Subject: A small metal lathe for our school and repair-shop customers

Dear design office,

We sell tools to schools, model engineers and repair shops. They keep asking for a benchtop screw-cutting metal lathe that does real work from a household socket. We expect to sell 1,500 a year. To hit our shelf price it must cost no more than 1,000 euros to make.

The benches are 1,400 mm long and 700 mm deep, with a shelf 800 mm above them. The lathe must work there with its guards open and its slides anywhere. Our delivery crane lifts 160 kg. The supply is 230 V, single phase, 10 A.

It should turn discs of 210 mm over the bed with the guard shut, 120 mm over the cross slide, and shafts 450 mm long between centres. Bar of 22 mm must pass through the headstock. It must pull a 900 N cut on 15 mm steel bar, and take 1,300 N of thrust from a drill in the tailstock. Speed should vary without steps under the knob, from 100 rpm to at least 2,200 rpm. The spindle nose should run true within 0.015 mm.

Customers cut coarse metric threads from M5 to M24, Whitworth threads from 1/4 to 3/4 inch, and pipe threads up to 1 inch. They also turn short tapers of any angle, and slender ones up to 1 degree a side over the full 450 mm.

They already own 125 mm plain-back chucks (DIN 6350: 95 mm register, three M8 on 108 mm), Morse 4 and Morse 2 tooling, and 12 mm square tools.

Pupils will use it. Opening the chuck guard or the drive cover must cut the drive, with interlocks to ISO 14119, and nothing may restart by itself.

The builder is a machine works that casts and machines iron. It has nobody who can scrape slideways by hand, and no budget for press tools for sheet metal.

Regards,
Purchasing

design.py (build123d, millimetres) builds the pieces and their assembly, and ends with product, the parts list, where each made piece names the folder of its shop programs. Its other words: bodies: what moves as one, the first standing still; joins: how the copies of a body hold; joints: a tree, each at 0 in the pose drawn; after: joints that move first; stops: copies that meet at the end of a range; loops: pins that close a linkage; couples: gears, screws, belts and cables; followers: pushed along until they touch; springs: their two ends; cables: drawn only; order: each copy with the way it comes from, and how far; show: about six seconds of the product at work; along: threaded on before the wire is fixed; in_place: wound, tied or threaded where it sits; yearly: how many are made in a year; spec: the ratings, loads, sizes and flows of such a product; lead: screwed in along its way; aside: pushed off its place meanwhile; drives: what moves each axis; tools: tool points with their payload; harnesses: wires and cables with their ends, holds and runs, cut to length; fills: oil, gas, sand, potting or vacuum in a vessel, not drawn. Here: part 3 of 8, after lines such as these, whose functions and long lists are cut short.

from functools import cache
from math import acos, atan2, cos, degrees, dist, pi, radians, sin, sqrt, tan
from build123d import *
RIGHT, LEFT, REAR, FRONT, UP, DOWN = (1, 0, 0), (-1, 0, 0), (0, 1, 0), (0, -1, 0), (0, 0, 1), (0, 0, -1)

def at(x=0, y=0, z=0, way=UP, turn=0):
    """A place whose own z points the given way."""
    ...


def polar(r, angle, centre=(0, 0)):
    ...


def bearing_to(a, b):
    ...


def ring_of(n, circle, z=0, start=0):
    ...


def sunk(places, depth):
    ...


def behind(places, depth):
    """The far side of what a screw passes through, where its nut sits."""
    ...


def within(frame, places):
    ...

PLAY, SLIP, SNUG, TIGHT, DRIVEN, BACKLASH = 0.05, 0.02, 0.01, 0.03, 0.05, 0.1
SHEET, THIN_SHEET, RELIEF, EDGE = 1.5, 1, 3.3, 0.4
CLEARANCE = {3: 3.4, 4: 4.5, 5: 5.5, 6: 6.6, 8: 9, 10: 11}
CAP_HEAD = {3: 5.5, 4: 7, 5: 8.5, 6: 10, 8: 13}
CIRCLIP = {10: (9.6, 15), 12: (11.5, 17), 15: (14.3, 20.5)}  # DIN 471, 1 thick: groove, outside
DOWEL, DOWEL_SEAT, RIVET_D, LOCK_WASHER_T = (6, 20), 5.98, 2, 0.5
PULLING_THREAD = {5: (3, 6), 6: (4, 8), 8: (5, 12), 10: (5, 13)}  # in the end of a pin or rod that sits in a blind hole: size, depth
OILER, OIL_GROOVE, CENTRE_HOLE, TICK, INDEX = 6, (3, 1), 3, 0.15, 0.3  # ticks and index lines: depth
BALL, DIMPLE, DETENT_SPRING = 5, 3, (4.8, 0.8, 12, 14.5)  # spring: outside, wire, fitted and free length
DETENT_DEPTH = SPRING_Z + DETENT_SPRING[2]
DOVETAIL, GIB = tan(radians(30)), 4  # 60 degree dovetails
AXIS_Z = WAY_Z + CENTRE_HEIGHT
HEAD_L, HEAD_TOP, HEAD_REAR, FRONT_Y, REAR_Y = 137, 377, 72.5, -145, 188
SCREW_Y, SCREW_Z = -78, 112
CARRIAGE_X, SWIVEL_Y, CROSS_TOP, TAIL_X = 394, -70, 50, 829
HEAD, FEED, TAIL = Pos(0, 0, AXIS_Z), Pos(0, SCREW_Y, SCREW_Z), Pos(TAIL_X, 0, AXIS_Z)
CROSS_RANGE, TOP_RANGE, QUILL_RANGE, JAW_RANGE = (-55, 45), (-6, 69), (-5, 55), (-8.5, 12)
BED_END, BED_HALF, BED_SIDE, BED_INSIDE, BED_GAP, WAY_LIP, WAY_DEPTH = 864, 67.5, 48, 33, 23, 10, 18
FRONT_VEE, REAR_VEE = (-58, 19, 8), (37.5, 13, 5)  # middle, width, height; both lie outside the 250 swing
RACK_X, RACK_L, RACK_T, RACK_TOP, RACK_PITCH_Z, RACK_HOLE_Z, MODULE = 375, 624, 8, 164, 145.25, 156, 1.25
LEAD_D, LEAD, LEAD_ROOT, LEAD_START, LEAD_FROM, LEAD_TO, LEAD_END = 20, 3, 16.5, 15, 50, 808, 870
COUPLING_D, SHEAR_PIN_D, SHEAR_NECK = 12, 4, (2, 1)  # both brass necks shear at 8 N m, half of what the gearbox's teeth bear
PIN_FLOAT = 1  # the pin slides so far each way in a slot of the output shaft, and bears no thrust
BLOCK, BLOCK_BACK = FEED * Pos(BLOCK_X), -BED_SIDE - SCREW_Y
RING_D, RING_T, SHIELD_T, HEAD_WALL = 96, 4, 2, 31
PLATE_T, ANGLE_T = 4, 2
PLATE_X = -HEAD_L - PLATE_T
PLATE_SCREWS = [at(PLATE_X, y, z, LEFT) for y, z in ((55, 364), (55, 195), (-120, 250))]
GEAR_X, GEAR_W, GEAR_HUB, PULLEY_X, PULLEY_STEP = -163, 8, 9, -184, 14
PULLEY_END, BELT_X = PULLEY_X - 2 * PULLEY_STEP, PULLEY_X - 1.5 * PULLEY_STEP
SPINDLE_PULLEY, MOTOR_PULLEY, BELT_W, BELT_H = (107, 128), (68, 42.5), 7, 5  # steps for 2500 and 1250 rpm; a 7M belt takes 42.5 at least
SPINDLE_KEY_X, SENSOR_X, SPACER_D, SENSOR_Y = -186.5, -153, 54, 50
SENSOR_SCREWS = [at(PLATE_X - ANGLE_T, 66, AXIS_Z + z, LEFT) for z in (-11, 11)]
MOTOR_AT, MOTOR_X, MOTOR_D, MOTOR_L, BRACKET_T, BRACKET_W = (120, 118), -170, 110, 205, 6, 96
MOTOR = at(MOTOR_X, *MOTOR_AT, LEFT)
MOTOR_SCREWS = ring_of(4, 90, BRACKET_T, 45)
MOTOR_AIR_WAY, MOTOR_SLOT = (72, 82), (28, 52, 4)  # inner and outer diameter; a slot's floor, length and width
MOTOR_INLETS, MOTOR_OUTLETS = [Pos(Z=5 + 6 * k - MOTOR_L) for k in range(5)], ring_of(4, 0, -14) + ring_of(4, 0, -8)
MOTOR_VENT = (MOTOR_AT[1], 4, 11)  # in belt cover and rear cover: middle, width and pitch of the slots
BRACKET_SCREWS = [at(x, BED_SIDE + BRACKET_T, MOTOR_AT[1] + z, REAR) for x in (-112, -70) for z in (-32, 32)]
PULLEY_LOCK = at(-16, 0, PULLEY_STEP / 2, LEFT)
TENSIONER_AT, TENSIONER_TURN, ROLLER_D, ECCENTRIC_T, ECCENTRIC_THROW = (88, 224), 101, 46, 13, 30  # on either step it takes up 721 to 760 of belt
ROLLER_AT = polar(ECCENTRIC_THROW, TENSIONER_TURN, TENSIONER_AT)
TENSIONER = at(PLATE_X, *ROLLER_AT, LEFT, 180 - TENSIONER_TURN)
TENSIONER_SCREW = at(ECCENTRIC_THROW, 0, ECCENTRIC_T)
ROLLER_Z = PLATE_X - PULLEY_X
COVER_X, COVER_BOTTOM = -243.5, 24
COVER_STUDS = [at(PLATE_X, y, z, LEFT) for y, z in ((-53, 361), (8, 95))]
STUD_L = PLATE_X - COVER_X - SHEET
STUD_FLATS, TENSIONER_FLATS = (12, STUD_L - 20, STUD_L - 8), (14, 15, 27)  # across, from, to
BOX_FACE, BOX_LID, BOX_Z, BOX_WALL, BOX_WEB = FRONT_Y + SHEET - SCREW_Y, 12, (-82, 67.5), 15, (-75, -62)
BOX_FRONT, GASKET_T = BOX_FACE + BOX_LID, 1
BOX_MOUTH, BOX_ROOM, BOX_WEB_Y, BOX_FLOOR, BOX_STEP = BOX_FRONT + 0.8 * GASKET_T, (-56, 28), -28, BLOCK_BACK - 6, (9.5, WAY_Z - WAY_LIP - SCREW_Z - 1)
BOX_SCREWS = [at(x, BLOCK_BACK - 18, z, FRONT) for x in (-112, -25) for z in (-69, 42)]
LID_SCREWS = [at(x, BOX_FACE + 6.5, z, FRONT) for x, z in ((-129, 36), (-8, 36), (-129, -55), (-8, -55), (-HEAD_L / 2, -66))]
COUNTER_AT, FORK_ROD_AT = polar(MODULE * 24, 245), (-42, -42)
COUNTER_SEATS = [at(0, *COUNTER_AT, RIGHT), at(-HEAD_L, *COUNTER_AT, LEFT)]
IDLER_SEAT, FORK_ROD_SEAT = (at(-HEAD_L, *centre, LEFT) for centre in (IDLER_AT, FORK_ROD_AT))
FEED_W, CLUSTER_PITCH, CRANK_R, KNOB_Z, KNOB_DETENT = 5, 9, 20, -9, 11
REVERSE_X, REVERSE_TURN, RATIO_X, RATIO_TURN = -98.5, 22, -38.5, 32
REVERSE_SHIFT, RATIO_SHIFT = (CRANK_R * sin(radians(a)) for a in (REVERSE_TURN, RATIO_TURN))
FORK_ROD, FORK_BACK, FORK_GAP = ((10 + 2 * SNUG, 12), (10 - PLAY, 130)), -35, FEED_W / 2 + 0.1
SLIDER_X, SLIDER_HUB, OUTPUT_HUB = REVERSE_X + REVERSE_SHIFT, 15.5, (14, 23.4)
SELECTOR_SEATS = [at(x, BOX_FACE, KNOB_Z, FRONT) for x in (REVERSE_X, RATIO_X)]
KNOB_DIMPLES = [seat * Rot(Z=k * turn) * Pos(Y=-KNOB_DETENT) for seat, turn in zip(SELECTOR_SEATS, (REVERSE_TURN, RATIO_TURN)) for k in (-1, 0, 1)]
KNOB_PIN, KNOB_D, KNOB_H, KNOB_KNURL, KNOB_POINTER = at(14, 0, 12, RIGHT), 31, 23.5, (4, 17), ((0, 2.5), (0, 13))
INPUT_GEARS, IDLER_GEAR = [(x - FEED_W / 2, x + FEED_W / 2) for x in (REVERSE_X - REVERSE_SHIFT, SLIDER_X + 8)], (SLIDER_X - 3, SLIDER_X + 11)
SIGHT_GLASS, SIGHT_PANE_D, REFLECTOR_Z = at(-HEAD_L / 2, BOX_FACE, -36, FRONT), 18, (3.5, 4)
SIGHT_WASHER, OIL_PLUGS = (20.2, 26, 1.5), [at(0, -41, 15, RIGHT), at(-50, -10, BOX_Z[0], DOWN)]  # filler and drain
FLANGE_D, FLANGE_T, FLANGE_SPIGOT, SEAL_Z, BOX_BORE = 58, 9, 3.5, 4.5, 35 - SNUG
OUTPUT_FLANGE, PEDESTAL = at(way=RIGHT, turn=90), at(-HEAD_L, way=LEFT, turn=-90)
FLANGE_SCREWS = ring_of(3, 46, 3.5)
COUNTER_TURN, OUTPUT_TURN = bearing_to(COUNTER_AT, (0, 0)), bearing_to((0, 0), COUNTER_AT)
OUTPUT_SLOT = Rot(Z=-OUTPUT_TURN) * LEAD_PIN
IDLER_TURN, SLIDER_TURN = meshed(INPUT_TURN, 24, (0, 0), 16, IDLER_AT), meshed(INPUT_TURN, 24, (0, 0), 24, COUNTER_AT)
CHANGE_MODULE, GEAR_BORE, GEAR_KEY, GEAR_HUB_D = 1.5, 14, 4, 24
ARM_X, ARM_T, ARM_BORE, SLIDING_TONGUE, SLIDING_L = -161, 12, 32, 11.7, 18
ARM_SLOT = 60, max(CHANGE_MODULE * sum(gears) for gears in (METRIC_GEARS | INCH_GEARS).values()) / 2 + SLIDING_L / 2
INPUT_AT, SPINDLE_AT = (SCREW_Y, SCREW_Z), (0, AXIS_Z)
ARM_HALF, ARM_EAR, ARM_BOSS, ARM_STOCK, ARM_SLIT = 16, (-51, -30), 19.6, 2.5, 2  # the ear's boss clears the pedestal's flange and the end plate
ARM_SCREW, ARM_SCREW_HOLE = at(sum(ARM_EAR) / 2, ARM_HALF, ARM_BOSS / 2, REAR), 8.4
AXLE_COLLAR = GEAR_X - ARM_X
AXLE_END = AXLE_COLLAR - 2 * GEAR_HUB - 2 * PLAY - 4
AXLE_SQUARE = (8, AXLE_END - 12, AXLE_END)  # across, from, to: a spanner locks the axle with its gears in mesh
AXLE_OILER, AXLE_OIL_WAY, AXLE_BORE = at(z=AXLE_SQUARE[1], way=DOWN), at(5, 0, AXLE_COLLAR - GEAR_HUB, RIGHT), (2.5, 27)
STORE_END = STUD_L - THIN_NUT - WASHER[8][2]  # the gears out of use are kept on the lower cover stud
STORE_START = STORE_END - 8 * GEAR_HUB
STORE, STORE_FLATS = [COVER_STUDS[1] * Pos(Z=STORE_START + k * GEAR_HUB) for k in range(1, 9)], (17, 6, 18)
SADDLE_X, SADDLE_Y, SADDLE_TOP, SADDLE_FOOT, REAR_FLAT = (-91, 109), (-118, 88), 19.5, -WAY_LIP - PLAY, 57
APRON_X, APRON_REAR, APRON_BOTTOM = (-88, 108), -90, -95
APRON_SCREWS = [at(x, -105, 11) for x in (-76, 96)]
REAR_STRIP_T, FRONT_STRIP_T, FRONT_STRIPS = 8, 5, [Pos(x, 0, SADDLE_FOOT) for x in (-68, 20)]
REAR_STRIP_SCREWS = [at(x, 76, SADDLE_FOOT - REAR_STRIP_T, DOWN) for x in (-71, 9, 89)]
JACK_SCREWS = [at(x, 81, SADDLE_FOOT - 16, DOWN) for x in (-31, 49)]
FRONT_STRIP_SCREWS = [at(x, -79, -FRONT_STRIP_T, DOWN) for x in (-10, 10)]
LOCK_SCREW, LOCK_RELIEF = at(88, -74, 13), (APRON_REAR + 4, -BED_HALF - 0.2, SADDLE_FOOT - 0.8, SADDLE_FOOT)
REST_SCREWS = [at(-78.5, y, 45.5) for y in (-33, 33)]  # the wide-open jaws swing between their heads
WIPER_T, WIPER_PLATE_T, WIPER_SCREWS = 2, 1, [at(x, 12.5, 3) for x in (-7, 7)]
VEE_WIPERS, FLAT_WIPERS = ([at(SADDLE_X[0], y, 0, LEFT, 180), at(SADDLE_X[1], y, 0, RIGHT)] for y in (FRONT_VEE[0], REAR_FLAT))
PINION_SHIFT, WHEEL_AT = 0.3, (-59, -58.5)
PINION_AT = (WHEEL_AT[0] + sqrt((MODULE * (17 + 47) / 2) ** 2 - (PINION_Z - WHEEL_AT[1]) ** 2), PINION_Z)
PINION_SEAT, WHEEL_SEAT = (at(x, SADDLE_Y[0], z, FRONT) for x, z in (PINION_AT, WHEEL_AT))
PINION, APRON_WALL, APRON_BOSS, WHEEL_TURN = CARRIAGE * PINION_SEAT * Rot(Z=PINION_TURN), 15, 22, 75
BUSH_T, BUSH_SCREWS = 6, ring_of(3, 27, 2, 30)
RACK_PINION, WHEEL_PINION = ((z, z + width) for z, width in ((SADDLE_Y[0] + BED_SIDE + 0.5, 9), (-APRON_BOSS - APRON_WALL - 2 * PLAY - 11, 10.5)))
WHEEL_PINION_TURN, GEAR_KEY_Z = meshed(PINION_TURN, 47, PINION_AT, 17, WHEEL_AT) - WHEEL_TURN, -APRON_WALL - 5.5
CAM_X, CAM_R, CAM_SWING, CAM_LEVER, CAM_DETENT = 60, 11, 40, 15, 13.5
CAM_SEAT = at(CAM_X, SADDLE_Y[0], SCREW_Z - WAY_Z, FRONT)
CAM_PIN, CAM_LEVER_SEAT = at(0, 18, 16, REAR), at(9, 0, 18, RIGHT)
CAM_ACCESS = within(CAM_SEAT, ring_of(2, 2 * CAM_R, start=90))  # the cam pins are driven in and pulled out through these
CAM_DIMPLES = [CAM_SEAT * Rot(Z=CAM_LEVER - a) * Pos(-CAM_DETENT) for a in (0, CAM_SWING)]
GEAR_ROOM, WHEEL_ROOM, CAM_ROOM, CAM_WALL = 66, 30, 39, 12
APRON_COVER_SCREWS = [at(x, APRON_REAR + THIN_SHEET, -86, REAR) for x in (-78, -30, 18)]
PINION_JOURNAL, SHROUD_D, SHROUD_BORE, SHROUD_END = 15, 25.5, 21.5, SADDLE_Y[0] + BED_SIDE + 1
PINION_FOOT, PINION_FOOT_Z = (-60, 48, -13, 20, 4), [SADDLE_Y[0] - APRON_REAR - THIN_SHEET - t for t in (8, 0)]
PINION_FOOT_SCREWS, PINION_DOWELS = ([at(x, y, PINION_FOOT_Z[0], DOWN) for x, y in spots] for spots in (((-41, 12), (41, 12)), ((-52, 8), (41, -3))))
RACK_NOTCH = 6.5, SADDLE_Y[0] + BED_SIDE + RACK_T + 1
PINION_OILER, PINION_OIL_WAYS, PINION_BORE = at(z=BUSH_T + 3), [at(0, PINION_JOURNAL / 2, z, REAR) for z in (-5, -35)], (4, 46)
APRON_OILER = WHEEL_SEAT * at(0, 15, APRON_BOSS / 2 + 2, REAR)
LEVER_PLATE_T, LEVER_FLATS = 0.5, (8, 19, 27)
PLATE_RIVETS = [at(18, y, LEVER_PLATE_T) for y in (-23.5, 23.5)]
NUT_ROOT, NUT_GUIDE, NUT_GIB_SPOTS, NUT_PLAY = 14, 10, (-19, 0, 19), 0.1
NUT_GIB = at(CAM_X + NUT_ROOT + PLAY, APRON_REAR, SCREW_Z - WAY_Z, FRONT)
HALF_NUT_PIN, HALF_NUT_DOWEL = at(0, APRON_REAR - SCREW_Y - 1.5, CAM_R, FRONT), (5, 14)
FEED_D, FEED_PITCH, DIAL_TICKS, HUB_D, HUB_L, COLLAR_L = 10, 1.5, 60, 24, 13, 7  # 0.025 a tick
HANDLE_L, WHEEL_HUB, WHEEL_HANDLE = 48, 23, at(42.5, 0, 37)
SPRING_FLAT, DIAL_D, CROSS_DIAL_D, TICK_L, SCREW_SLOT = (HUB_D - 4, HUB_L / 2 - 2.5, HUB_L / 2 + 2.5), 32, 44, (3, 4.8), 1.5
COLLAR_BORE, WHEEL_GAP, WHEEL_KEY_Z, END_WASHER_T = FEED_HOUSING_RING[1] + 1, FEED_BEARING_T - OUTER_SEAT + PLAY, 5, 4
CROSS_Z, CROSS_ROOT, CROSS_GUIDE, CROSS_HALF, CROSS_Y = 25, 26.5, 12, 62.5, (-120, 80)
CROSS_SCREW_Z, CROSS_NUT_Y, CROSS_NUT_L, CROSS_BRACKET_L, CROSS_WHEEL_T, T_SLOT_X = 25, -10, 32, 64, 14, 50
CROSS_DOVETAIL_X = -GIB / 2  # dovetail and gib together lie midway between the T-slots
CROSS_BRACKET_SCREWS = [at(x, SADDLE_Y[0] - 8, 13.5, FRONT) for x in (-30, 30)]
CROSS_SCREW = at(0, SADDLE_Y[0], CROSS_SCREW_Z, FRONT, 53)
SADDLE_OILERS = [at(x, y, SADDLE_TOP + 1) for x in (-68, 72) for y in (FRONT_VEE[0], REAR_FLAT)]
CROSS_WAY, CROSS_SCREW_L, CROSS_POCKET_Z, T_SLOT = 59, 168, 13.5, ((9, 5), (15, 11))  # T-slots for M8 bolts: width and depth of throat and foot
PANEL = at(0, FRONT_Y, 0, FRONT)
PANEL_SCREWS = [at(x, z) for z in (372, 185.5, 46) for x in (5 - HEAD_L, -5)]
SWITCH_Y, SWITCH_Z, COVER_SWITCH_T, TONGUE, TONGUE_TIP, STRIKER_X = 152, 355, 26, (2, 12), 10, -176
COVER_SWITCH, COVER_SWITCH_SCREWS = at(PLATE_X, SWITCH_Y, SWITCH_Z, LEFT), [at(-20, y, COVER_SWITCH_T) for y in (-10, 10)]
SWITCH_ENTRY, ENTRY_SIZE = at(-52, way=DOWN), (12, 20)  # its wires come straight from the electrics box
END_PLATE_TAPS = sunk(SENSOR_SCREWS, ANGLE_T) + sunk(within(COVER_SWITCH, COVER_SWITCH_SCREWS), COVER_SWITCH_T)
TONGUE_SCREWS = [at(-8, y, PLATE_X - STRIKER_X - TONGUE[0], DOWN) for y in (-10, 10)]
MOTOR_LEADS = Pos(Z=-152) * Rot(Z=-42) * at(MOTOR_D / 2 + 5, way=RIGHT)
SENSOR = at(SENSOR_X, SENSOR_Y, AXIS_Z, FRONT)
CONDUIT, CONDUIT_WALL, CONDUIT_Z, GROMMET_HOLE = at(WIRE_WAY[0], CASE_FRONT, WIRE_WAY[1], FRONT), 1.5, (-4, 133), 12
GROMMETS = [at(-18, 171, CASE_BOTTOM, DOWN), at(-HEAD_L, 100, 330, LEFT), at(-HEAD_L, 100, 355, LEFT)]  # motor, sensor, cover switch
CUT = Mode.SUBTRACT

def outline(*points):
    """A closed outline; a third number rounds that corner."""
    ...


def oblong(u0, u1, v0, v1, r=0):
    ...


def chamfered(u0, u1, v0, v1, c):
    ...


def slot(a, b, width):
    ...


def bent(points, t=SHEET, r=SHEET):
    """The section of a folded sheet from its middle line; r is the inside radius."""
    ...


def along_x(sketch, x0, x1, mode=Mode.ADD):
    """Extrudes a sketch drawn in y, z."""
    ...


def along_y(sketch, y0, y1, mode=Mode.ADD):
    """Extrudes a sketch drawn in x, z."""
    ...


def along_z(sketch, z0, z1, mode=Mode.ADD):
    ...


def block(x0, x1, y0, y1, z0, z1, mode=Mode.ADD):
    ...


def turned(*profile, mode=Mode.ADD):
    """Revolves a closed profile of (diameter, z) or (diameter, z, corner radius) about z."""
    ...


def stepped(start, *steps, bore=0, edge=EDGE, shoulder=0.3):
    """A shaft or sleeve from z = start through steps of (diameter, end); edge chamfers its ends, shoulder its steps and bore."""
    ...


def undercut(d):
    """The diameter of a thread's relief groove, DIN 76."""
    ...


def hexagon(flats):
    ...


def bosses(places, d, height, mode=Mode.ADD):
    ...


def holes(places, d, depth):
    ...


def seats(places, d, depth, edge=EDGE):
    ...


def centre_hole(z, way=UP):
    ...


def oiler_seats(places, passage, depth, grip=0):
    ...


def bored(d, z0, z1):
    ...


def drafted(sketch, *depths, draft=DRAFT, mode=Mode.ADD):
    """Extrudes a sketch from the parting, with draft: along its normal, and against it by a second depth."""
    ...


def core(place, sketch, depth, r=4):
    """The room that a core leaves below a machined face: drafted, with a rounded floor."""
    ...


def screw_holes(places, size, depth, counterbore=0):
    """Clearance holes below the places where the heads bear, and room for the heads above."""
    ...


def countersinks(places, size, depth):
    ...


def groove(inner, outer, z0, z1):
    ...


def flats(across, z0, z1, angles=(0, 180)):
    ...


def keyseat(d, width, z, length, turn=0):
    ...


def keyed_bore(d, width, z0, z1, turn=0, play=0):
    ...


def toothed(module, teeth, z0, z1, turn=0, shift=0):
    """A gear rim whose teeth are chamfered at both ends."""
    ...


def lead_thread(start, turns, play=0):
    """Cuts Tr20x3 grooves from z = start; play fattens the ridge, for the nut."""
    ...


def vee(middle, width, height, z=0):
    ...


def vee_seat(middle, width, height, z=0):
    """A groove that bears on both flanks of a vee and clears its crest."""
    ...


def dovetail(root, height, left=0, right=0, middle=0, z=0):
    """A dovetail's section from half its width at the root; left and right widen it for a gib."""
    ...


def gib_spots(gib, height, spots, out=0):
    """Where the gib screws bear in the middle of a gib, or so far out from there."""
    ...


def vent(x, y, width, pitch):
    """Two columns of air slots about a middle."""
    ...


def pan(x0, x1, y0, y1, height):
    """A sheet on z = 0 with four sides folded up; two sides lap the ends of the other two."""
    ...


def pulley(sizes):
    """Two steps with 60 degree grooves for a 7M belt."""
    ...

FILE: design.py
# ======== Belt drive
def make_end_plate():
    with BuildPart() as p:
        along_x(oblong(FRONT_Y + 2, REAR_Y - 2, COVER_BOTTOM + 2, HEAD_TOP - 2, 3), PLATE_X, -HEAD_L)
        # The openings fit so closely round the motor and its bracket that no finger passes
        holes([at(PLATE_X, *MOTOR_AT, LEFT)], MOTOR_D + 4, PLATE_T)
        along_x(oblong(BED_SIDE - 2, BED_SIDE + BRACKET_T + 2, MOTOR_AT[1] - BRACKET_W / 2 - 2, MOTOR_AT[1] + BRACKET_W / 2 + 2, 2), PLATE_X, -HEAD_L, CUT)
        holes([at(PLATE_X, *SPINDLE_AT, LEFT)], RING_D + 2, PLATE_T)
        holes([at(PLATE_X, *INPUT_AT, LEFT)], FLANGE_D + 2, PLATE_T)
        screw_holes(PLATE_SCREWS, 6, PLATE_T)
        screw_holes([*COVER_STUDS, TENSIONER * TENSIONER_SCREW], 8, ECCENTRIC_T + PLATE_T)
        holes(END_PLATE_TAPS, 4, PLATE_T)
        holes(sunk(GROMMETS[1:], -PLATE_T), GROMMET_HOLE + 6, PLATE_T)
    return p.part


def make_motor_bracket():
    m, (y, z) = BRACKET_T / 2, MOTOR_AT
    with BuildPart() as p:
        along_z(bent([(-55, BED_SIDE + m), (MOTOR_X - m, BED_SIDE + m), (MOTOR_X - m, y + 50)], BRACKET_T, 8), z - BRACKET_W / 2, z + BRACKET_W / 2)
        screw_holes(BRACKET_SCREWS, 8, BRACKET_T)
        screw_holes(within(MOTOR, MOTOR_SCREWS), 6, BRACKET_T)
        holes([MOTOR * Pos(Z=BRACKET_T)], 60.5, BRACKET_T)
    return p.part


def make_motor():
    floor, length, width = MOTOR_SLOT
    with BuildPart() as p:
        stepped(-MOTOR_L, (MOTOR_D - 4, 38 - MOTOR_L), (MOTOR_D, -16), (MOTOR_D - 4, 0), (60, 3), edge=1)
        bosses([at(0, 45 * way[1], 22 - MOTOR_L, way) for way in (FRONT, REAR)], 20, 13)  # brush caps
        bosses(sunk([MOTOR_LEADS], 7), 12, 7)
        holes([at(z=3)], 15 + PLAY, 40)
        holes(MOTOR_SCREWS, 6, 19)
        groove(*MOTOR_AIR_WAY, MOTOR_INLETS[0].position.Z, MOTOR_OUTLETS[-1].position.Z + width)
        with Locations(*MOTOR_INLETS, *MOTOR_OUTLETS):
            block(floor, MOTOR_D / 2, -length / 2, length / 2, 0, width, CUT)
    return p.part


def make_motor_shaft():
    with BuildPart() as p:
        stepped(-37, (15, MOTOR_X - PULLEY_X), (12, MOTOR_X - PULLEY_END + 4))
        keyseat(12, 4, MOTOR_X - PULLEY_X + 15.5, 30)
    return p.part


def make_motor_pulley():
    with BuildPart() as p:
        pulley(MOTOR_PULLEY)
        keyed_bore(12, 4, 0, 2 * PULLEY_STEP)
        holes(sunk([PULLEY_LOCK], -2), 5, 14)
        holes(sunk([PULLEY_LOCK], -16), CLEARANCE[5], 14)
    return p.part


def make_belt():
    wheels = [(SPINDLE_AT, SPINDLE_PULLEY[1] / 2), (MOTOR_AT, MOTOR_PULLEY[1] / 2), (ROLLER_AT, -ROLLER_D / 2)]
    runs = []
    for (a, ra), (b, rb) in zip(wheels, wheels[1:] + wheels[:1]):
        out = bearing_to(a, b) - degrees(acos((ra - rb) / dist(a, b)))
        runs.append((polar(ra, out, a), polar(rb, out, b), out))
    with BuildPart() as p:
        with BuildLine() as back:
            for (start, end, out), following in zip(runs, runs[1:] + runs[:1]):
                Line(start, end)
                TangentArc(end, following[0], tangent=polar(1, out + 90))
        start, _, out = runs[0]
        inner = BELT_W / 2 - BELT_H * tan(radians(30))
        section = outline((0, -BELT_W / 2), (0, BELT_W / 2), (-BELT_H, inner), (-BELT_H, -inner))
        sweep(Plane(start, x_dir=polar(1, out), z_dir=polar(1, out + 90)) * section, back.wire())
    return p.part


def make_tensioner_eccentric():
    with BuildPart() as p:
        bosses([at(ECCENTRIC_THROW / 2)], 50, ECCENTRIC_T)
        chamfer(p.edges().filter_by(GeomType.CIRCLE), EDGE)
        holes([at(z=ECCENTRIC_T)], 10, ECCENTRIC_T)
        screw_holes([TENSIONER_SCREW], 8, ECCENTRIC_T)
    return p.part


def make_tensioner_axle():
    end = ROLLER_Z + 2 * PULLEY_STEP
    with BuildPart() as p:
        stepped(0.5, (10, ECCENTRIC_T - 2.5), (undercut(10), ECCENTRIC_T), (16, ROLLER_Z), (12, end + 3), edge=(1, EDGE))
        groove(CIRCLIP[12][0], 13, end, end + 1.1)
        flats(*TENSIONER_FLATS)
    return p.part


def make_tensioner_roller():
    with BuildPart() as p:
        stepped(0, (ROLLER_D, 2 * PULLEY_STEP), bore=25)
        seats([at(way=DOWN), at(z=2 * PULLEY_STEP)], 28 - SNUG, 8)
    return p.part


def make_belt_cover():
    depth = -HEAD_L - 1 - COVER_X
    with BuildPart() as p:
        pan(FRONT_Y, REAR_Y, COVER_BOTTOM, HEAD_TOP, depth)
        extrude(Plane.ZY.offset(-REAR_Y) * vent(depth - 50, *MOTOR_VENT), SHEET, mode=CUT)
        holes([at(*SPINDLE_AT, SHEET)], 32, SHEET)
        screw_holes([at(stud.position.Y, stud.position.Z, SHEET) for stud in COVER_STUDS], 8, SHEET)
    return p.part


def make_cover_striker():
    m = ANGLE_T / 2
    with BuildPart() as p:
        roof = HEAD_TOP - SHEET - m
        along_y(bent([(STRIKER_X - 25, roof), (STRIKER_X - m, roof), (STRIKER_X - m, SWITCH_Z - 17)], ANGLE_T, ANGLE_T), SWITCH_Y - 18, SWITCH_Y + 2)
        screw_holes(within(COVER_SWITCH, TONGUE_SCREWS), 5, 2 * ANGLE_T)  # wide, so that the key is set to the slot
    return p.part


def make_cover_switch():
    t, w = TONGUE
    with BuildPart() as p:
        along_z(oblong(-66, 9, -15, 15, 3), 0, COVER_SWITCH_T)
        block(-t / 2 - 0.6, t / 2 + 0.6, -w / 2 - 0.6, w / 2 + 0.6, TONGUE_TIP - 2, COVER_SWITCH_T, CUT)
        holes([at(z=TONGUE_TIP)], 3.1, 8.5)
        holes([SWITCH_ENTRY], *ENTRY_SIZE)
        screw_holes(COVER_SWITCH_SCREWS, 4, COVER_SWITCH_T)
    return p.part


def make_switch_key():
    (t, w), foot = TONGUE, PLATE_X - STRIKER_X
    with BuildPart() as p:
        along_z(outline((t / 2, -15), (t / 2, 15), (-14, 15, 3), (-14, -15, 3)), foot - t, foot)
        along_x(outline((-w / 2, TONGUE_TIP, 2), (w / 2, TONGUE_TIP, 2), (w / 2, foot), (-w / 2, foot)), -t / 2, t / 2)
        along_x(oblong(-3, 3, TONGUE_TIP + 3, TONGUE_TIP + 9, 1), -t, t, CUT)
        screw_holes(TONGUE_SCREWS, 4, t)
    return p.part


def make_gear_stud():
    seat = STORE_END - 1
    with BuildPart() as p:
        stepped(-16, (8, -2.5), (undercut(8), 0), (20, STORE_START), (GEAR_BORE - 2 * PLAY, seat), (undercut(8), seat + 2.5), (8, STUD_L + 16), edge=0.8)
        flats(*STORE_FLATS)
        centre_hole(STUD_L + 16)
    return p.part


def make_cover_stud():
    with BuildPart() as p:
        stepped(-16, (8, -2.5), (undercut(8), 0), (14, STUD_L), (undercut(8), STUD_L + 2.5), (8, STUD_L + 16), edge=0.8)
        flats(*STUD_FLATS)
    return p.part


def make_sensor_bracket():
    m = ANGLE_T / 2
    with BuildPart() as p:
        along_z(bent([(PLATE_X - m, 73), (PLATE_X - m, SENSOR_Y + m), (SENSOR_X - 8, SENSOR_Y + m)], ANGLE_T, ANGLE_T), AXIS_Z - 17, AXIS_Z + 17)
        screw_holes(SENSOR_SCREWS, 4, ANGLE_T)
        holes([SENSOR], 8.4, ANGLE_T)
    return p.part


# ======== Change gears
def swing_arm_casting():
    """Parted across its middle; its rim stays as cast."""
    (tail, step), end, s = ARM_EAR, ARM_SLOT[1] + ARM_HALF, ARM_STOCK
    half = [(tail - s, ARM_HALF + 2, 2), (tail + 12, ARM_HALF + 2, 6), (-12, 27, 20), (14, 27, 20), (32, ARM_HALF, 25), (end, ARM_HALF, 12)]
    with BuildPart() as p:
        along_y(outline((2 * tail, -s), (2 * end, -s), (2 * end, ARM_T + s), (step + s + 1, ARM_T + s, 3), (step + s, ARM_BOSS + s), (2 * tail, ARM_BOSS + s)), -ARM_BORE, ARM_BORE)
        drafted(Plane.XY.offset(ARM_T / 2) * outline(*((x, -y, r) for x, y, r in half), *half[::-1]), ARM_BOSS, ARM_T, mode=Mode.INTERSECT)
    return p.part


def arm_slot():
    return slot(*((x, 0) for x in ARM_SLOT), SLIDING_TONGUE + 0.3)


def make_swing_arm():
    (tail, step), end = ARM_EAR, ARM_SLOT[1] + 2 * ARM_HALF
    with BuildPart() as p:
        along_y(outline((tail, 0), (end, 0), (end, ARM_T), (step, ARM_T), (step, ARM_BOSS), (tail, ARM_BOSS)), -ARM_BORE, ARM_BORE)
        add(swing_arm_casting(), mode=Mode.INTERSECT)
        along_z(arm_slot(), 0, ARM_T, CUT)
        seats([at(z=ARM_T)], ARM_BORE, ARM_T)
        block(tail, 0, -ARM_SLIT / 2, ARM_SLIT / 2, 0, ARM_BOSS, CUT)
        bosses([ARM_SCREW], CAP_HEAD[8] + 1, 6, CUT)
        holes([ARM_SCREW], ARM_SCREW_HOLE, ARM_HALF)
        holes([ARM_SCREW], 8, 40)
    return p.part


@cache
def make_sliding_block():
    half = SLIDING_L / 2
    with BuildPart() as p:
        block(-half, half, -SLIDING_TONGUE / 2, SLIDING_TONGUE / 2, 4, ARM_T)
        block(-half, half, -half, half, ARM_T, ARM_T + 5)
        holes([at(z=ARM_T + 5)], 8, ARM_T + 5)
    return p.part


@cache
def make_gear_axle():
    with BuildPart() as p:
        stepped(AXLE_SQUARE[1], (10 - PLAY, AXLE_COLLAR), (20, 0), (undercut(8), 2.5), (8, ARM_T + 4), edge=(EDGE, 0.8))
        groove(CIRCLIP[10][0], 11, AXLE_END + 1.9, AXLE_END + 3)
        flats(*AXLE_SQUARE, range(0, 360, 90))
        oiler_seats([AXLE_OILER], *AXLE_BORE)
        holes([AXLE_OIL_WAY], 2, 5)
    return p.part


@cache
def make_gear_bush(bore=10):
    with BuildPart() as p:
        stepped(-2 * GEAR_HUB, (GEAR_BORE - PLAY, 0), bore=bore, edge=0)
        block(6, 8.5, SLIP - GEAR_KEY / 2, GEAR_KEY / 2 - SLIP, -2 * GEAR_HUB, 0)
    return p.part


@cache
def change_gear(teeth):
    with BuildPart() as p:
        toothed(CHANGE_MODULE, teeth, -GEAR_W, 0)
        bosses([at(z=-GEAR_HUB)], GEAR_HUB_D, GEAR_HUB - GEAR_W)
        keyed_bore(GEAR_BORE, GEAR_KEY, -GEAR_HUB, 0)
    return p.part


def make_change_gear_20():
    return change_gear(20)


def make_change_gear_25():
    return change_gear(25)


def make_change_gear_30():
    return change_gear(30)


def make_change_gear_45():
    return change_gear(45)


def make_change_gear_50():
    return change_gear(50)


def make_change_gear_60():
    return change_gear(60)


def make_change_gear_65():
    return change_gear(65)


def make_change_gear_70():
    return change_gear(70)


def make_change_gear_75():
    return change_gear(75)


def make_change_gear_80():
    return change_gear(80)


def make_change_gear_85():
    return change_gear(85)


@cache
def make_gear_spacer():
    with BuildPart() as p:
        stepped(-GEAR_HUB, (GEAR_HUB_D, 0))
        keyed_bore(GEAR_BORE, GEAR_KEY, -GEAR_HUB, 0)
    return p.part


@cache
def make_end_washer():
    with BuildPart() as p:
        stepped(0, (20, END_WASHER_T))
        countersinks([at(z=END_WASHER_T)], 5, END_WASHER_T)
    return p.part

# ======== Feed gearbox
def gear_rooms():
    """One oil bath, parted by a web: reversing gears on the left, three ratios on the right. Each room with the y of its floor."""
    left, right = BOX_WALL - HEAD_L, -BOX_WALL
    return [((a, b, *BOX_ROOM, 9), floor) for a, b, floor in ((left, right, BOX_WEB_Y), (left, BOX_WEB[0], BOX_FLOOR), (BOX_WEB[1], right, BOX_FLOOR))]


def gearbox_pocket():
    return core(at(0, BOX_MOUTH, 0, FRONT), oblong(-98, -39, 37, 59, 7), -BOX_MOUTH)


def make_gearbox_housing():
    with BuildPart() as p:
        block(-HEAD_L, 0, BOX_MOUTH, BLOCK_BACK, *BOX_Z)
        block(-HEAD_L, 0, BOX_STEP[0], BLOCK_BACK, BOX_STEP[1], BOX_Z[1], CUT)
        for room, floor in gear_rooms():
            along_y(oblong(*room), BOX_MOUTH, floor, CUT)
        add(gearbox_pocket(), mode=CUT)
        seats([OUTPUT_FLANGE, PEDESTAL], BOX_BORE, HEAD_L - BOX_WALL)  # 6202 seats, in line with the pilot bush's
        seats(COUNTER_SEATS, 16, HEAD_L / 2)  # right through, so that shaft and bushes can be driven out
        for seat, d, depth in ((IDLER_SEAT, 8 - SLIP, 72), (FORK_ROD_SEAT, 10, 132)):
            seats([seat], d, depth)
        screw_holes(BOX_SCREWS, 8, 18, 70)
        holes(LID_SCREWS, 6, 24)
        holes([side * screw for side in (OUTPUT_FLANGE, PEDESTAL) for screw in FLANGE_SCREWS], 5, 15)
        holes(OIL_PLUGS, 10, 27)
    return p.part


def make_gearbox_gasket():
    with BuildPart() as p:
        along_y(oblong(0.5 - HEAD_L, -0.5, BOX_Z[0] + 0.5, BOX_Z[1] - 0.5, 2), BOX_FRONT, BOX_FRONT + GASKET_T)
        along_y(oblong(*gear_rooms()[0][0]), BOX_FACE, 0, CUT)
        screw_holes(LID_SCREWS, 6, BOX_LID)
    return p.part


def make_gearbox_cover():
    with BuildPart() as p:
        block(-HEAD_L, 0, BOX_FACE, BOX_FRONT, *BOX_Z)
        screw_holes(LID_SCREWS, 6, BOX_LID, 7)
        seats(behind(SELECTOR_SEATS, BOX_LID), 10, BOX_LID, 0.8)
        holes(KNOB_DIMPLES, DIMPLE, 1.5)
        holes([SIGHT_GLASS], 20, BOX_LID)
        holes(within(FEED.inverse() * PANEL, PANEL_SCREWS[4:]), 4, 14)
    return p.part


def shaft_flange():
    """Screw holes, room for the retaining ring, and the groove of a 14 x 2.65 sealing ring."""
    holes([at(z=-FLANGE_SPIGOT, way=DOWN)], 29, FLANGE_SPIGOT)
    groove(14, 18.4, SEAL_Z - 1.8, SEAL_Z + 1.8)
    screw_holes(FLANGE_SCREWS, 5, 3.5, 6)


def make_output_flange():
    with BuildPart() as p:
        stepped(-FLANGE_SPIGOT, (35 - PLAY, 0), (FLANGE_D, FLANGE_T), bore=14.5, edge=0.5)
        shaft_flange()
    return p.part


def make_pedestal():
    with BuildPart() as p:
        stepped(-FLANGE_SPIGOT, (35 - PLAY, 0), (FLANGE_D, FLANGE_T), (36, -HEAD_L - ARM_X - ARM_T), (ARM_BORE - SLIP, -HEAD_L - ARM_X), bore=14.5, edge=0.5)
        shaft_flange()
    return p.part


def make_input_shaft():
    seat, end = FLANGE_SPIGOT - HEAD_L, GEAR_X - PLAY - 2 * GEAR_HUB
    with BuildPart() as p:
        stepped(end, (14 - SLIP, seat - 3), (15 + SNUG, seat + 11), (20, BOX_WEB[0] - 0.2), (10 - PLAY, BOX_WEB[0] + 6))
        for rim in INPUT_GEARS:
            toothed(MODULE, 24, *rim)
        groove(CIRCLIP[15][0], 16, seat - 1.1, seat)
        keyseat(14, 4, end + GEAR_HUB, 14)
        seats([at(z=end, way=DOWN)], 5, 13)
        centre_hole(BOX_WEB[0] + 6)
    return p.part


def make_input_collar():
    with BuildPart() as p:
        stepped(0, (24, ARM_X - GEAR_X - 0.1), bore=14, edge=0.2, shoulder=0)
    return p.part


def make_idler_pinion():
    left, right = BOX_WALL - HEAD_L + 0.1, BOX_WEB[0] - 0.1
    with BuildPart() as p:
        stepped(left, (14, right))
        toothed(MODULE, 16, *IDLER_GEAR)
        bored(8 + PLAY, left, right)
    return p.part


def make_countershaft():
    with BuildPart() as p:
        stepped(6.1 - HEAD_L, (10 - PLAY, -6.1))
        keyseat(10, 3, -HEAD_L / 2, 100)
    return p.part


@cache
def make_countershaft_bush():
    with BuildPart() as p:
        stepped(-BOX_WALL, (16 + TIGHT, -3))
        seats([at(z=-BOX_WALL, way=DOWN)], 10, 9)
    return p.part


def make_pilot_bush():
    with BuildPart() as p:
        stepped(BOX_WEB[0], (35 + TIGHT, BOX_WEB[1]), bore=10)
    return p.part


def make_reversing_gear():
    """Its hub meets wall and web before it can mesh with idler and input shaft at once."""
    with BuildPart() as p:
        stepped(-SLIDER_HUB, (19, SLIDER_HUB))
        toothed(MODULE, 24, -FEED_W / 2, FEED_W / 2)
        keyed_bore(10, 3, -SLIDER_HUB, SLIDER_HUB, COUNTER_TURN - SLIDER_TURN, PLAY)
    return p.part


def make_cluster_hub():
    end = CLUSTER_PITCH + FEED_W / 2
    with BuildPart() as p:
        stepped(-end, (16.8, -FEED_W / 2), (16 + DRIVEN, end))
        toothed(MODULE, 16, -end, FEED_W - end)
        keyed_bore(10, 3, -end, end, play=PLAY)
    return p.part


def make_cluster_gear_32():
    with BuildPart() as p:
        toothed(MODULE, 32, -FEED_W / 2, FEED_W / 2)
        bored(16, -FEED_W / 2, FEED_W / 2)
    return p.part


def make_cluster_gear_24():
    with BuildPart() as p:
        toothed(MODULE, 24, CLUSTER_PITCH - FEED_W / 2, CLUSTER_PITCH + FEED_W / 2)
        bosses([at(z=FEED_W / 2)], 20, CLUSTER_PITCH)
        bored(16, FEED_W / 2, CLUSTER_PITCH + FEED_W / 2)
    return p.part


def pin_slot():
    return slot((0, -PIN_FLOAT), (0, PIN_FLOAT), SHEAR_PIN_D + SLIP)


def make_output_shaft():
    with BuildPart() as p:
        stepped(BOX_WEB[1] - 6, (10 - PLAY, BOX_WEB[1] + 0.1), (15 - SLIP, RATIO_X - OUTPUT_HUB[0]), (16.8, RATIO_X + OUTPUT_HUB[0]), (15 + SNUG, 3 - FLANGE_SPIGOT), (14, FLANGE_T), (COUPLING_D - SLIP, LEAD_START + 17))
        toothed(MODULE, 16, RATIO_X - FEED_W / 2, RATIO_X + FEED_W / 2, 180 / 16)
        groove(CIRCLIP[15][0], 16, -FLANGE_SPIGOT, 1.1 - FLANGE_SPIGOT)
        for side in (-1, 1):
            keyseat(15, 4, RATIO_X + side * sum(OUTPUT_HUB) / 2, 8)
        extrude(OUTPUT_SLOT * pin_slot(), -LEAD_D, mode=CUT)
        centre_hole(LEAD_START + 17)
    return p.part


def output_gear(teeth, end):
    middle = CLUSTER_PITCH + RATIO_SHIFT
    stepped(OUTPUT_HUB[0], (21, end), edge=0.2)
    toothed(MODULE, teeth, middle - FEED_W / 2, middle + FEED_W / 2, 180 / teeth)
    keyed_bore(15, 4, OUTPUT_HUB[0], end)


def make_output_gear_32():
    with BuildPart() as p:
        output_gear(32, OUTPUT_HUB[1])
    return p.part


def make_output_gear_24():
    with BuildPart() as p:
        output_gear(24, -FLANGE_SPIGOT - 11 - RATIO_X)
    return p.part


def make_fork_rod():
    with BuildPart() as p:
        stepped(0, *FORK_ROD)
        seats([at(way=DOWN)], *PULLING_THREAD[10])
    return p.part


def fork_slot():
    return slot((0, COUNTER_AT[1] - 4), (0, COUNTER_AT[1] + 10), 5 + PLAY)


@cache
def make_shift_fork():
    front, (y, z), gap = BOX_FRONT + 5, COUNTER_AT, FORK_GAP
    with BuildPart() as p:
        block(-10, 10, front, FORK_BACK, FORK_ROD_AT[1] - 7, z + 8)
        block(-gap - 3, gap + 3, FORK_BACK, y - 11, z - 8, z + 8)
        block(-gap, gap, FORK_BACK + 0.5, y, z - 8, z + 8, CUT)
        along_y(fork_slot(), front, front + 6, CUT)
        holes([at(10, *FORK_ROD_AT, RIGHT)], 10, 20)
    return p.part


@cache
def make_selector_shaft():
    with BuildPart() as p:
        stepped(-BOX_LID - 4.1, (10 + DRIVEN, -BOX_LID - 0.1), (10 - PLAY, 18))
        groove(7.5, 11, -BOX_LID / 2 - 1, -BOX_LID / 2 + 1)
        holes([KNOB_PIN], 4 - TIGHT, 28)
    return p.part


@cache
def make_selector_crank():
    with BuildPart() as p:
        along_z(slot((0, 0), (0, 2 - CRANK_R), 16), 0, 4)
        holes([at(z=4)], 10, 4)
        holes([at(0, -CRANK_R, 4)], 5 - TIGHT, 4)
    return p.part


@cache
def make_selector_knob():
    with BuildPart() as p:
        stepped(PLAY, (KNOB_D, KNOB_H), edge=(EDGE, 1.5))
        groove(KNOB_D - 1, KNOB_D + 1, KNOB_KNURL[1], KNOB_KNURL[1] + 1)  # the knurled band ends here
        seats([at(z=PLAY, way=DOWN)], 10, 19)
        holes([at(0, -KNOB_DETENT, 0, DOWN)], BALL + 0.1, DETENT_DEPTH)
        holes(sunk([KNOB_PIN], -2), 4, 32)
        along_z(slot(*KNOB_POINTER, 1.5), KNOB_H - 0.4, KNOB_H, CUT)
    return p.part


def make_sight_glass():
    with BuildPart() as p:
        stepped(-9, (20, 0), (29, 3))
        along_z(hexagon(24), 3, 8)
        holes([at(z=8)], SIGHT_PANE_D, 8 - REFLECTOR_Z[0])
        holes([at(z=8)], SIGHT_PANE_D - 2, 17)
    return p.part


def make_sight_glass_reflector():
    with BuildPart() as p:
        bosses([at(z=REFLECTOR_Z[0])], SIGHT_PANE_D, REFLECTOR_Z[1] - REFLECTOR_Z[0])
        holes(ring_of(4, 11.5, REFLECTOR_Z[1], 65), 5.5, THIN_SHEET)
        holes([at(z=REFLECTOR_Z[1])], 3.5, THIN_SHEET)
    return p.part


# ======== Saddle and apron
def saddle_arch():
    """It rides on the front vee and the rear flat, and clears the tailstock's ways."""
    return [(-BED_HALF - 1, -20), (-BED_HALF - 1, 1), (22, 1), (29, 8), (38, 8), (46, 0), (BED_HALF + 1, 0), (BED_HALF + 1, -20)]


def cross_pocket():
    """Its ends limit the cross slide."""
    return -14, 14, CROSS_NUT_Y + CROSS_RANGE[0] - CROSS_NUT_L / 2, CROSS_NUT_Y + CROSS_RANGE[1] + CROSS_NUT_L / 2, 4.5


def saddle_oil_grooves():
    """In the rear flat and under the cross slide: ends, floor and the side that they open to."""
    (a, *_), (b, *_) = (oiler.position for oiler in SADDLE_OILERS[1::2])
    return [((a - 8, REAR_FLAT), (b + 22, REAR_FLAT), OIL_GROOVE[1], -1), *(((x, -70), (x, 20), CROSS_Z - OIL_GROOVE[1], 1) for x in (-43, 43))]


def make_saddle():
    with BuildPart() as p:
        block(*SADDLE_X, *SADDLE_Y, SADDLE_FOOT, SADDLE_TOP)
        chamfer(p.edges().group_by(Axis.Z)[-1].filter_by(Axis.Y), 1)
        along_z(chamfered(*SADDLE_X, *SADDLE_Y, 1), SADDLE_FOOT, SADDLE_TOP, Mode.INTERSECT)
        block(-CROSS_WAY, CROSS_WAY, *SADDLE_Y, SADDLE_TOP, CROSS_Z)
        along_y(dovetail(CROSS_ROOT, CROSS_GUIDE - 0.5, middle=CROSS_DOVETAIL_X, z=CROSS_Z), *SADDLE_Y)
        along_x(outline(*saddle_arch()), *SADDLE_X, CUT)
        along_x(vee_seat(*FRONT_VEE), *SADDLE_X, CUT)
        along_z(oblong(*cross_pocket()), CROSS_POCKET_Z, CROSS_TOP, CUT)
        for a, b, floor, side in saddle_oil_grooves():
            along_z(slot(a, b, OIL_GROOVE[0]), *sorted((floor, floor + side * OIL_GROOVE[1])), CUT)
        holes([CROSS_SCREW], COLLAR_BORE, COLLAR_L + 1)
        holes([CROSS_SCREW], 11, 50)
        holes(CROSS_BRACKET_SCREWS + REAR_STRIP_SCREWS, 6, 24)
        holes([strip * screw for strip in FRONT_STRIPS for screw in FRONT_STRIP_SCREWS], 5, 19)
        holes(REST_SCREWS, 6, 46)
        screw_holes(APRON_SCREWS, 8, 22, 9)
        screw_holes([LOCK_SCREW], 6, 24, 7)
        holes([wiper * screw for wiper in VEE_WIPERS + FLAT_WIPERS for screw in WIPER_SCREWS], 3, 11)
        oiler_seats(SADDLE_OILERS, 2.5, 21)
    return p.part


def make_rear_strip():
    with BuildPart() as p:
        block(SADDLE_X[0] + 5, SADDLE_X[1] - 5, SADDLE_Y[1] - 35, SADDLE_Y[1], SADDLE_FOOT - REAR_STRIP_T, SADDLE_FOOT)
        screw_holes(REAR_STRIP_SCREWS, 6, REAR_STRIP_T)
        holes(JACK_SCREWS, 5, 16)
    return p.part


@cache
def make_front_strip():
    with BuildPart() as p:
        block(-18, 18, APRON_REAR + 2, FRONT_VEE[0], -FRONT_STRIP_T, 0)
        screw_holes(FRONT_STRIP_SCREWS, 5, FRONT_STRIP_T)
    return p.part


def make_carriage_lock():
    """It rocks on its heel under the saddle until its toe grips the way."""
    x = LOCK_SCREW.position.X
    with BuildPart() as p:
        block(x - 12.5, x + 12.5, APRON_REAR + 0.4, FRONT_VEE[0], SADDLE_FOOT - 10, SADDLE_FOOT)
        block(x - 12.5, x + 12.5, *LOCK_RELIEF, CUT)
        holes([LOCK_SCREW], 6, 34)
    return p.part


def wiper(thickness, lift, notch):
    along_z(outline((-13, lift), (13, lift), (13, 17, 2), (-13, 17, 2)), 0, thickness)
    if notch:
        along_z(outline(*vee(0, *FRONT_VEE[1:], lift)), 0, thickness, CUT)
    screw_holes(WIPER_SCREWS, 3, 3)


def make_vee_wiper():
    with BuildPart() as p:
        wiper(WIPER_T, 0, True)
    return p.part


def make_vee_wiper_plate():
    with BuildPart() as p:
        wiper(WIPER_PLATE_T, 1.5, True)
    return p.part


def make_flat_wiper():
    with BuildPart() as p:
        wiper(WIPER_T, 0, False)
    return p.part


def make_flat_wiper_plate():
    with BuildPart() as p:
        wiper(WIPER_PLATE_T, 1.5, False)
    return p.part


def make_apron():
    front = SADDLE_Y[0]
    with BuildPart() as p:
        along_z(outline((APRON_X[0], front, 2), (APRON_X[1], front, 2), (APRON_X[1], APRON_REAR), (APRON_X[0], APRON_REAR)), APRON_BOTTOM, SADDLE_FOOT)
        bosses([WHEEL_SEAT], 30, APRON_BOSS)
        # Pockets for the reduction gears and the cam, and the half nuts' dovetail
        along_y(slot(PINION_AT, (PINION_AT[0], 0), GEAR_ROOM), front + APRON_WALL, APRON_REAR, CUT)
        holes(sunk([WHEEL_SEAT], APRON_WALL), WHEEL_ROOM, 20)
        holes(sunk([CAM_SEAT], CAM_WALL), CAM_ROOM, 20)
        extrude(at(CAM_X, APRON_REAR, SADDLE_FOOT, DOWN) * dovetail(NUT_ROOT, NUT_GUIDE, right=GIB + PLAY), 90, dir=DOWN, mode=CUT)
        holes(sunk([WHEEL_SEAT, CAM_SEAT], -APRON_BOSS), 12, 40)
        holes(CAM_ACCESS, 5.5, CAM_WALL)
        holes(within(CAM_SEAT, PLATE_RIVETS), RIVET_D, 7)
        holes([PINION_SEAT], 18, APRON_WALL)
        holes(within(PINION_SEAT, BUSH_SCREWS), 4, 17)
        holes(CAM_DIMPLES, DIMPLE, 1.5)
        holes(gib_spots(NUT_GIB, NUT_GUIDE, NUT_GIB_SPOTS, 35), 5, 35)
        holes(APRON_SCREWS, 8, 40)
        holes(APRON_COVER_SCREWS, 4, 9)
        holes(within(PINION_SEAT, PINION_FOOT_SCREWS), 6, 24)
        holes(within(PINION_SEAT, PINION_DOWELS), DOWEL[0], DOWEL[1] + 2)
        oiler_seats([APRON_OILER], 2.5, 10)
    return p.part


def make_apron_cover():
    """It keeps swarf and fingers out of the reduction gears."""
    with BuildPart() as p:
        along_y(oblong(APRON_X[0] + 2, CAM_X - 34, APRON_BOTTOM + 2, SADDLE_FOOT - 0.5, 3), APRON_REAR, APRON_REAR + THIN_SHEET)
        holes([PINION_SEAT], PINION_JOURNAL + 1, 40)
        screw_holes(within(PINION_SEAT, PINION_FOOT_SCREWS + PINION_DOWELS), 6, 10)
        screw_holes(APRON_COVER_SCREWS, 4, THIN_SHEET)
    return p.part


def make_pinion_bracket():
    (floor, end), (top, foot) = RACK_NOTCH, PINION_FOOT_Z
    with BuildPart() as p:
        along_z(oblong(*PINION_FOOT), top, foot)
        bosses([at(z=SHROUD_END)], SHROUD_D, top - SHROUD_END)
        holes([at(z=foot)], PINION_JOURNAL, foot - SHROUD_END)
        holes([at(z=RACK_PINION[1] + 0.5)], SHROUD_BORE, 10)
        block(-SHROUD_D, SHROUD_D, floor, SHROUD_D, SHROUD_END, end, CUT)
        screw_holes(PINION_FOOT_SCREWS, 6, foot - top)
        holes(PINION_DOWELS, DOWEL_SEAT, foot - top)
    return p.part


def make_pinion_bush():
    with BuildPart() as p:
        stepped(-APRON_WALL - 0.5, (18 - SLIP, 0), (38, BUSH_T), bore=12)
        screw_holes(BUSH_SCREWS, 4, 2, 4)
    return p.part


def make_rack_pinion():
    with BuildPart() as p:
        stepped(RACK_PINION[0], (PINION_JOURNAL - PLAY, -APRON_WALL - 10.55), (12 - PLAY, BUSH_T + 3))
        toothed(MODULE, 14, *RACK_PINION, shift=PINION_SHIFT)
        groove(CIRCLIP[12][0], 13, BUSH_T + PLAY, BUSH_T + PLAY + 1.1)
        keyseat(12, 4, GEAR_KEY_Z, 8)
        oiler_seats([PINION_OILER], *PINION_BORE, TIGHT)
        holes(PINION_OIL_WAYS, 2, PINION_JOURNAL / 2)
    return p.part


def make_apron_gear():
    with BuildPart() as p:
        toothed(MODULE, 47, -10, 0)
        keyed_bore(12, 4, -10, 0)
    return p.part


def make_handwheel_pinion():
    with BuildPart() as p:
        stepped(WHEEL_PINION[0], (17, WHEEL_PINION[1] + 0.5), (12 - PLAY, WHEEL_HUB), (undercut(8), WHEEL_HUB + 1.5), (8, WHEEL_HUB + 10), edge=(EDGE, 0.8), shoulder=0)
        toothed(MODULE, 17, *WHEEL_PINION, WHEEL_PINION_TURN)
        keyseat(12, 4, WHEEL_HUB / 2, 14)
        centre_hole(WHEEL_HUB + 10)
    return p.part


@cache
def make_half_nut():
    back = APRON_REAR - SCREW_Y
    with BuildPart() as tap:
        with Locations(Rot(Z=-45)):
            Cylinder(LEAD_D / 2 + 2.5 * NUT_PLAY, 14 * LEAD)
        lead_thread(-8 * LEAD, 16, NUT_PLAY)
    with BuildPart() as p:
        block(-18, 18, back, 14, 4, 22)
        extrude(at(0, back, 22, DOWN) * dovetail(NUT_ROOT, NUT_GUIDE - 0.3), 18, dir=DOWN)
        bosses([HALF_NUT_PIN], HALF_NUT_DOWEL[0] - TIGHT, HALF_NUT_DOWEL[1], CUT)
        with Locations(at(way=RIGHT)):
            add(tap.part, mode=CUT)
    return p.part


def gib(length, height, spots, screw):
    low, high = 0.3, height - 0.3
    along_y(outline((low * DOVETAIL, low), (GIB + low * DOVETAIL, low), (GIB + high * DOVETAIL, high), (high * DOVETAIL, high)), -length / 2, length / 2)
    holes(gib_spots(at(), height, spots, 8), screw + 0.5, 8)


def make_half_nut_gib():
    with BuildPart() as p:
        gib(52, NUT_GUIDE, NUT_GIB_SPOTS, 5)
    return p.part


def cam_slots():
    return [slot((0, side * CAM_R), (-side * CAM_R * tan(radians(CAM_SWING)), side * CAM_R), 5 + PLAY) for side in (1, -1)]


def make_half_nut_cam():
    with BuildPart() as p:
        stepped(-CAM_WALL - 5.9, (CAM_ROOM - 1, -CAM_WALL - PLAY), (12 - PLAY, 22))
        for track in cam_slots():
            along_z(track, -CAM_WALL - 6, -CAM_WALL, CUT)
        holes([Rot(Z=CAM_LEVER) * CAM_PIN], 4 - TIGHT, 36)
    return p.part


def make_half_nut_hub():
    with BuildPart() as p:
        turned((12, PLAY), (49, PLAY), (49, 3), (40, 11), (40, 27, 1), (0, 27), (0, 23), (12, 23))
        holes([at(-CAM_DETENT, 0, 27)], BALL + 0.1, 27)
        holes([at(-CAM_DETENT, 0, 27)], 6, 15)
        holes(sunk([CAM_PIN], -3), 4, 42)
        holes(sunk([CAM_LEVER_SEAT], -12), 8, 18)
    return p.part


def make_lever_plate():
    with BuildPart() as p:
        along_z(oblong(4, 34, -27, 27, 1), 0, LEVER_PLATE_T)
        holes([at(z=1)], 50, 1)
        holes(PLATE_RIVETS, RIVET_D + 0.2, 1)
    return p.part


def lever(length, end):
    """A tapered lever, threaded M8 at its root, with spanner flats."""
    turned((0, 0), (6.4, 0), (8, 0.8), (8, 12), (end, length - 1.5, 1.5), (end / 2, length), (0, length))
    flats(*LEVER_FLATS, (90, 270))


def make_half_nut_lever():
    with BuildPart() as p:
        lever(91, 15)
    return p.part


# ======== Handwheels and dials
@cache
def make_handwheel():
    face = WHEEL_HANDLE.position.Z
    with BuildPart() as p:
        turned((0, 0), (HUB_D - 1, 0), (HUB_D - PLAY, 0.5), (HUB_D - PLAY, HUB_L), (34, HUB_L), (70, 24), (100, 24, 2), (100, face, 2), (71, face, 1), (32, WHEEL_HUB), (0, WHEEL_HUB))
        keyed_bore(12, 4, 0, face)
        holes([WHEEL_HANDLE], 6, 14)
        flats(*SPRING_FLAT, [180])
    return p.part


def slide_wheel(d, thickness):
    face = HUB_L + thickness
    turned((0, 0), (HUB_D - 1, 0), (HUB_D - PLAY, 0.5), (HUB_D - PLAY, HUB_L), (d, HUB_L, 1), (d, face, 1), (20.5, face), (20.5, face - END_WASHER_T), (0, face - END_WASHER_T))
    keyed_bore(10, 3, 0, face)
    flats(*SPRING_FLAT, [180])
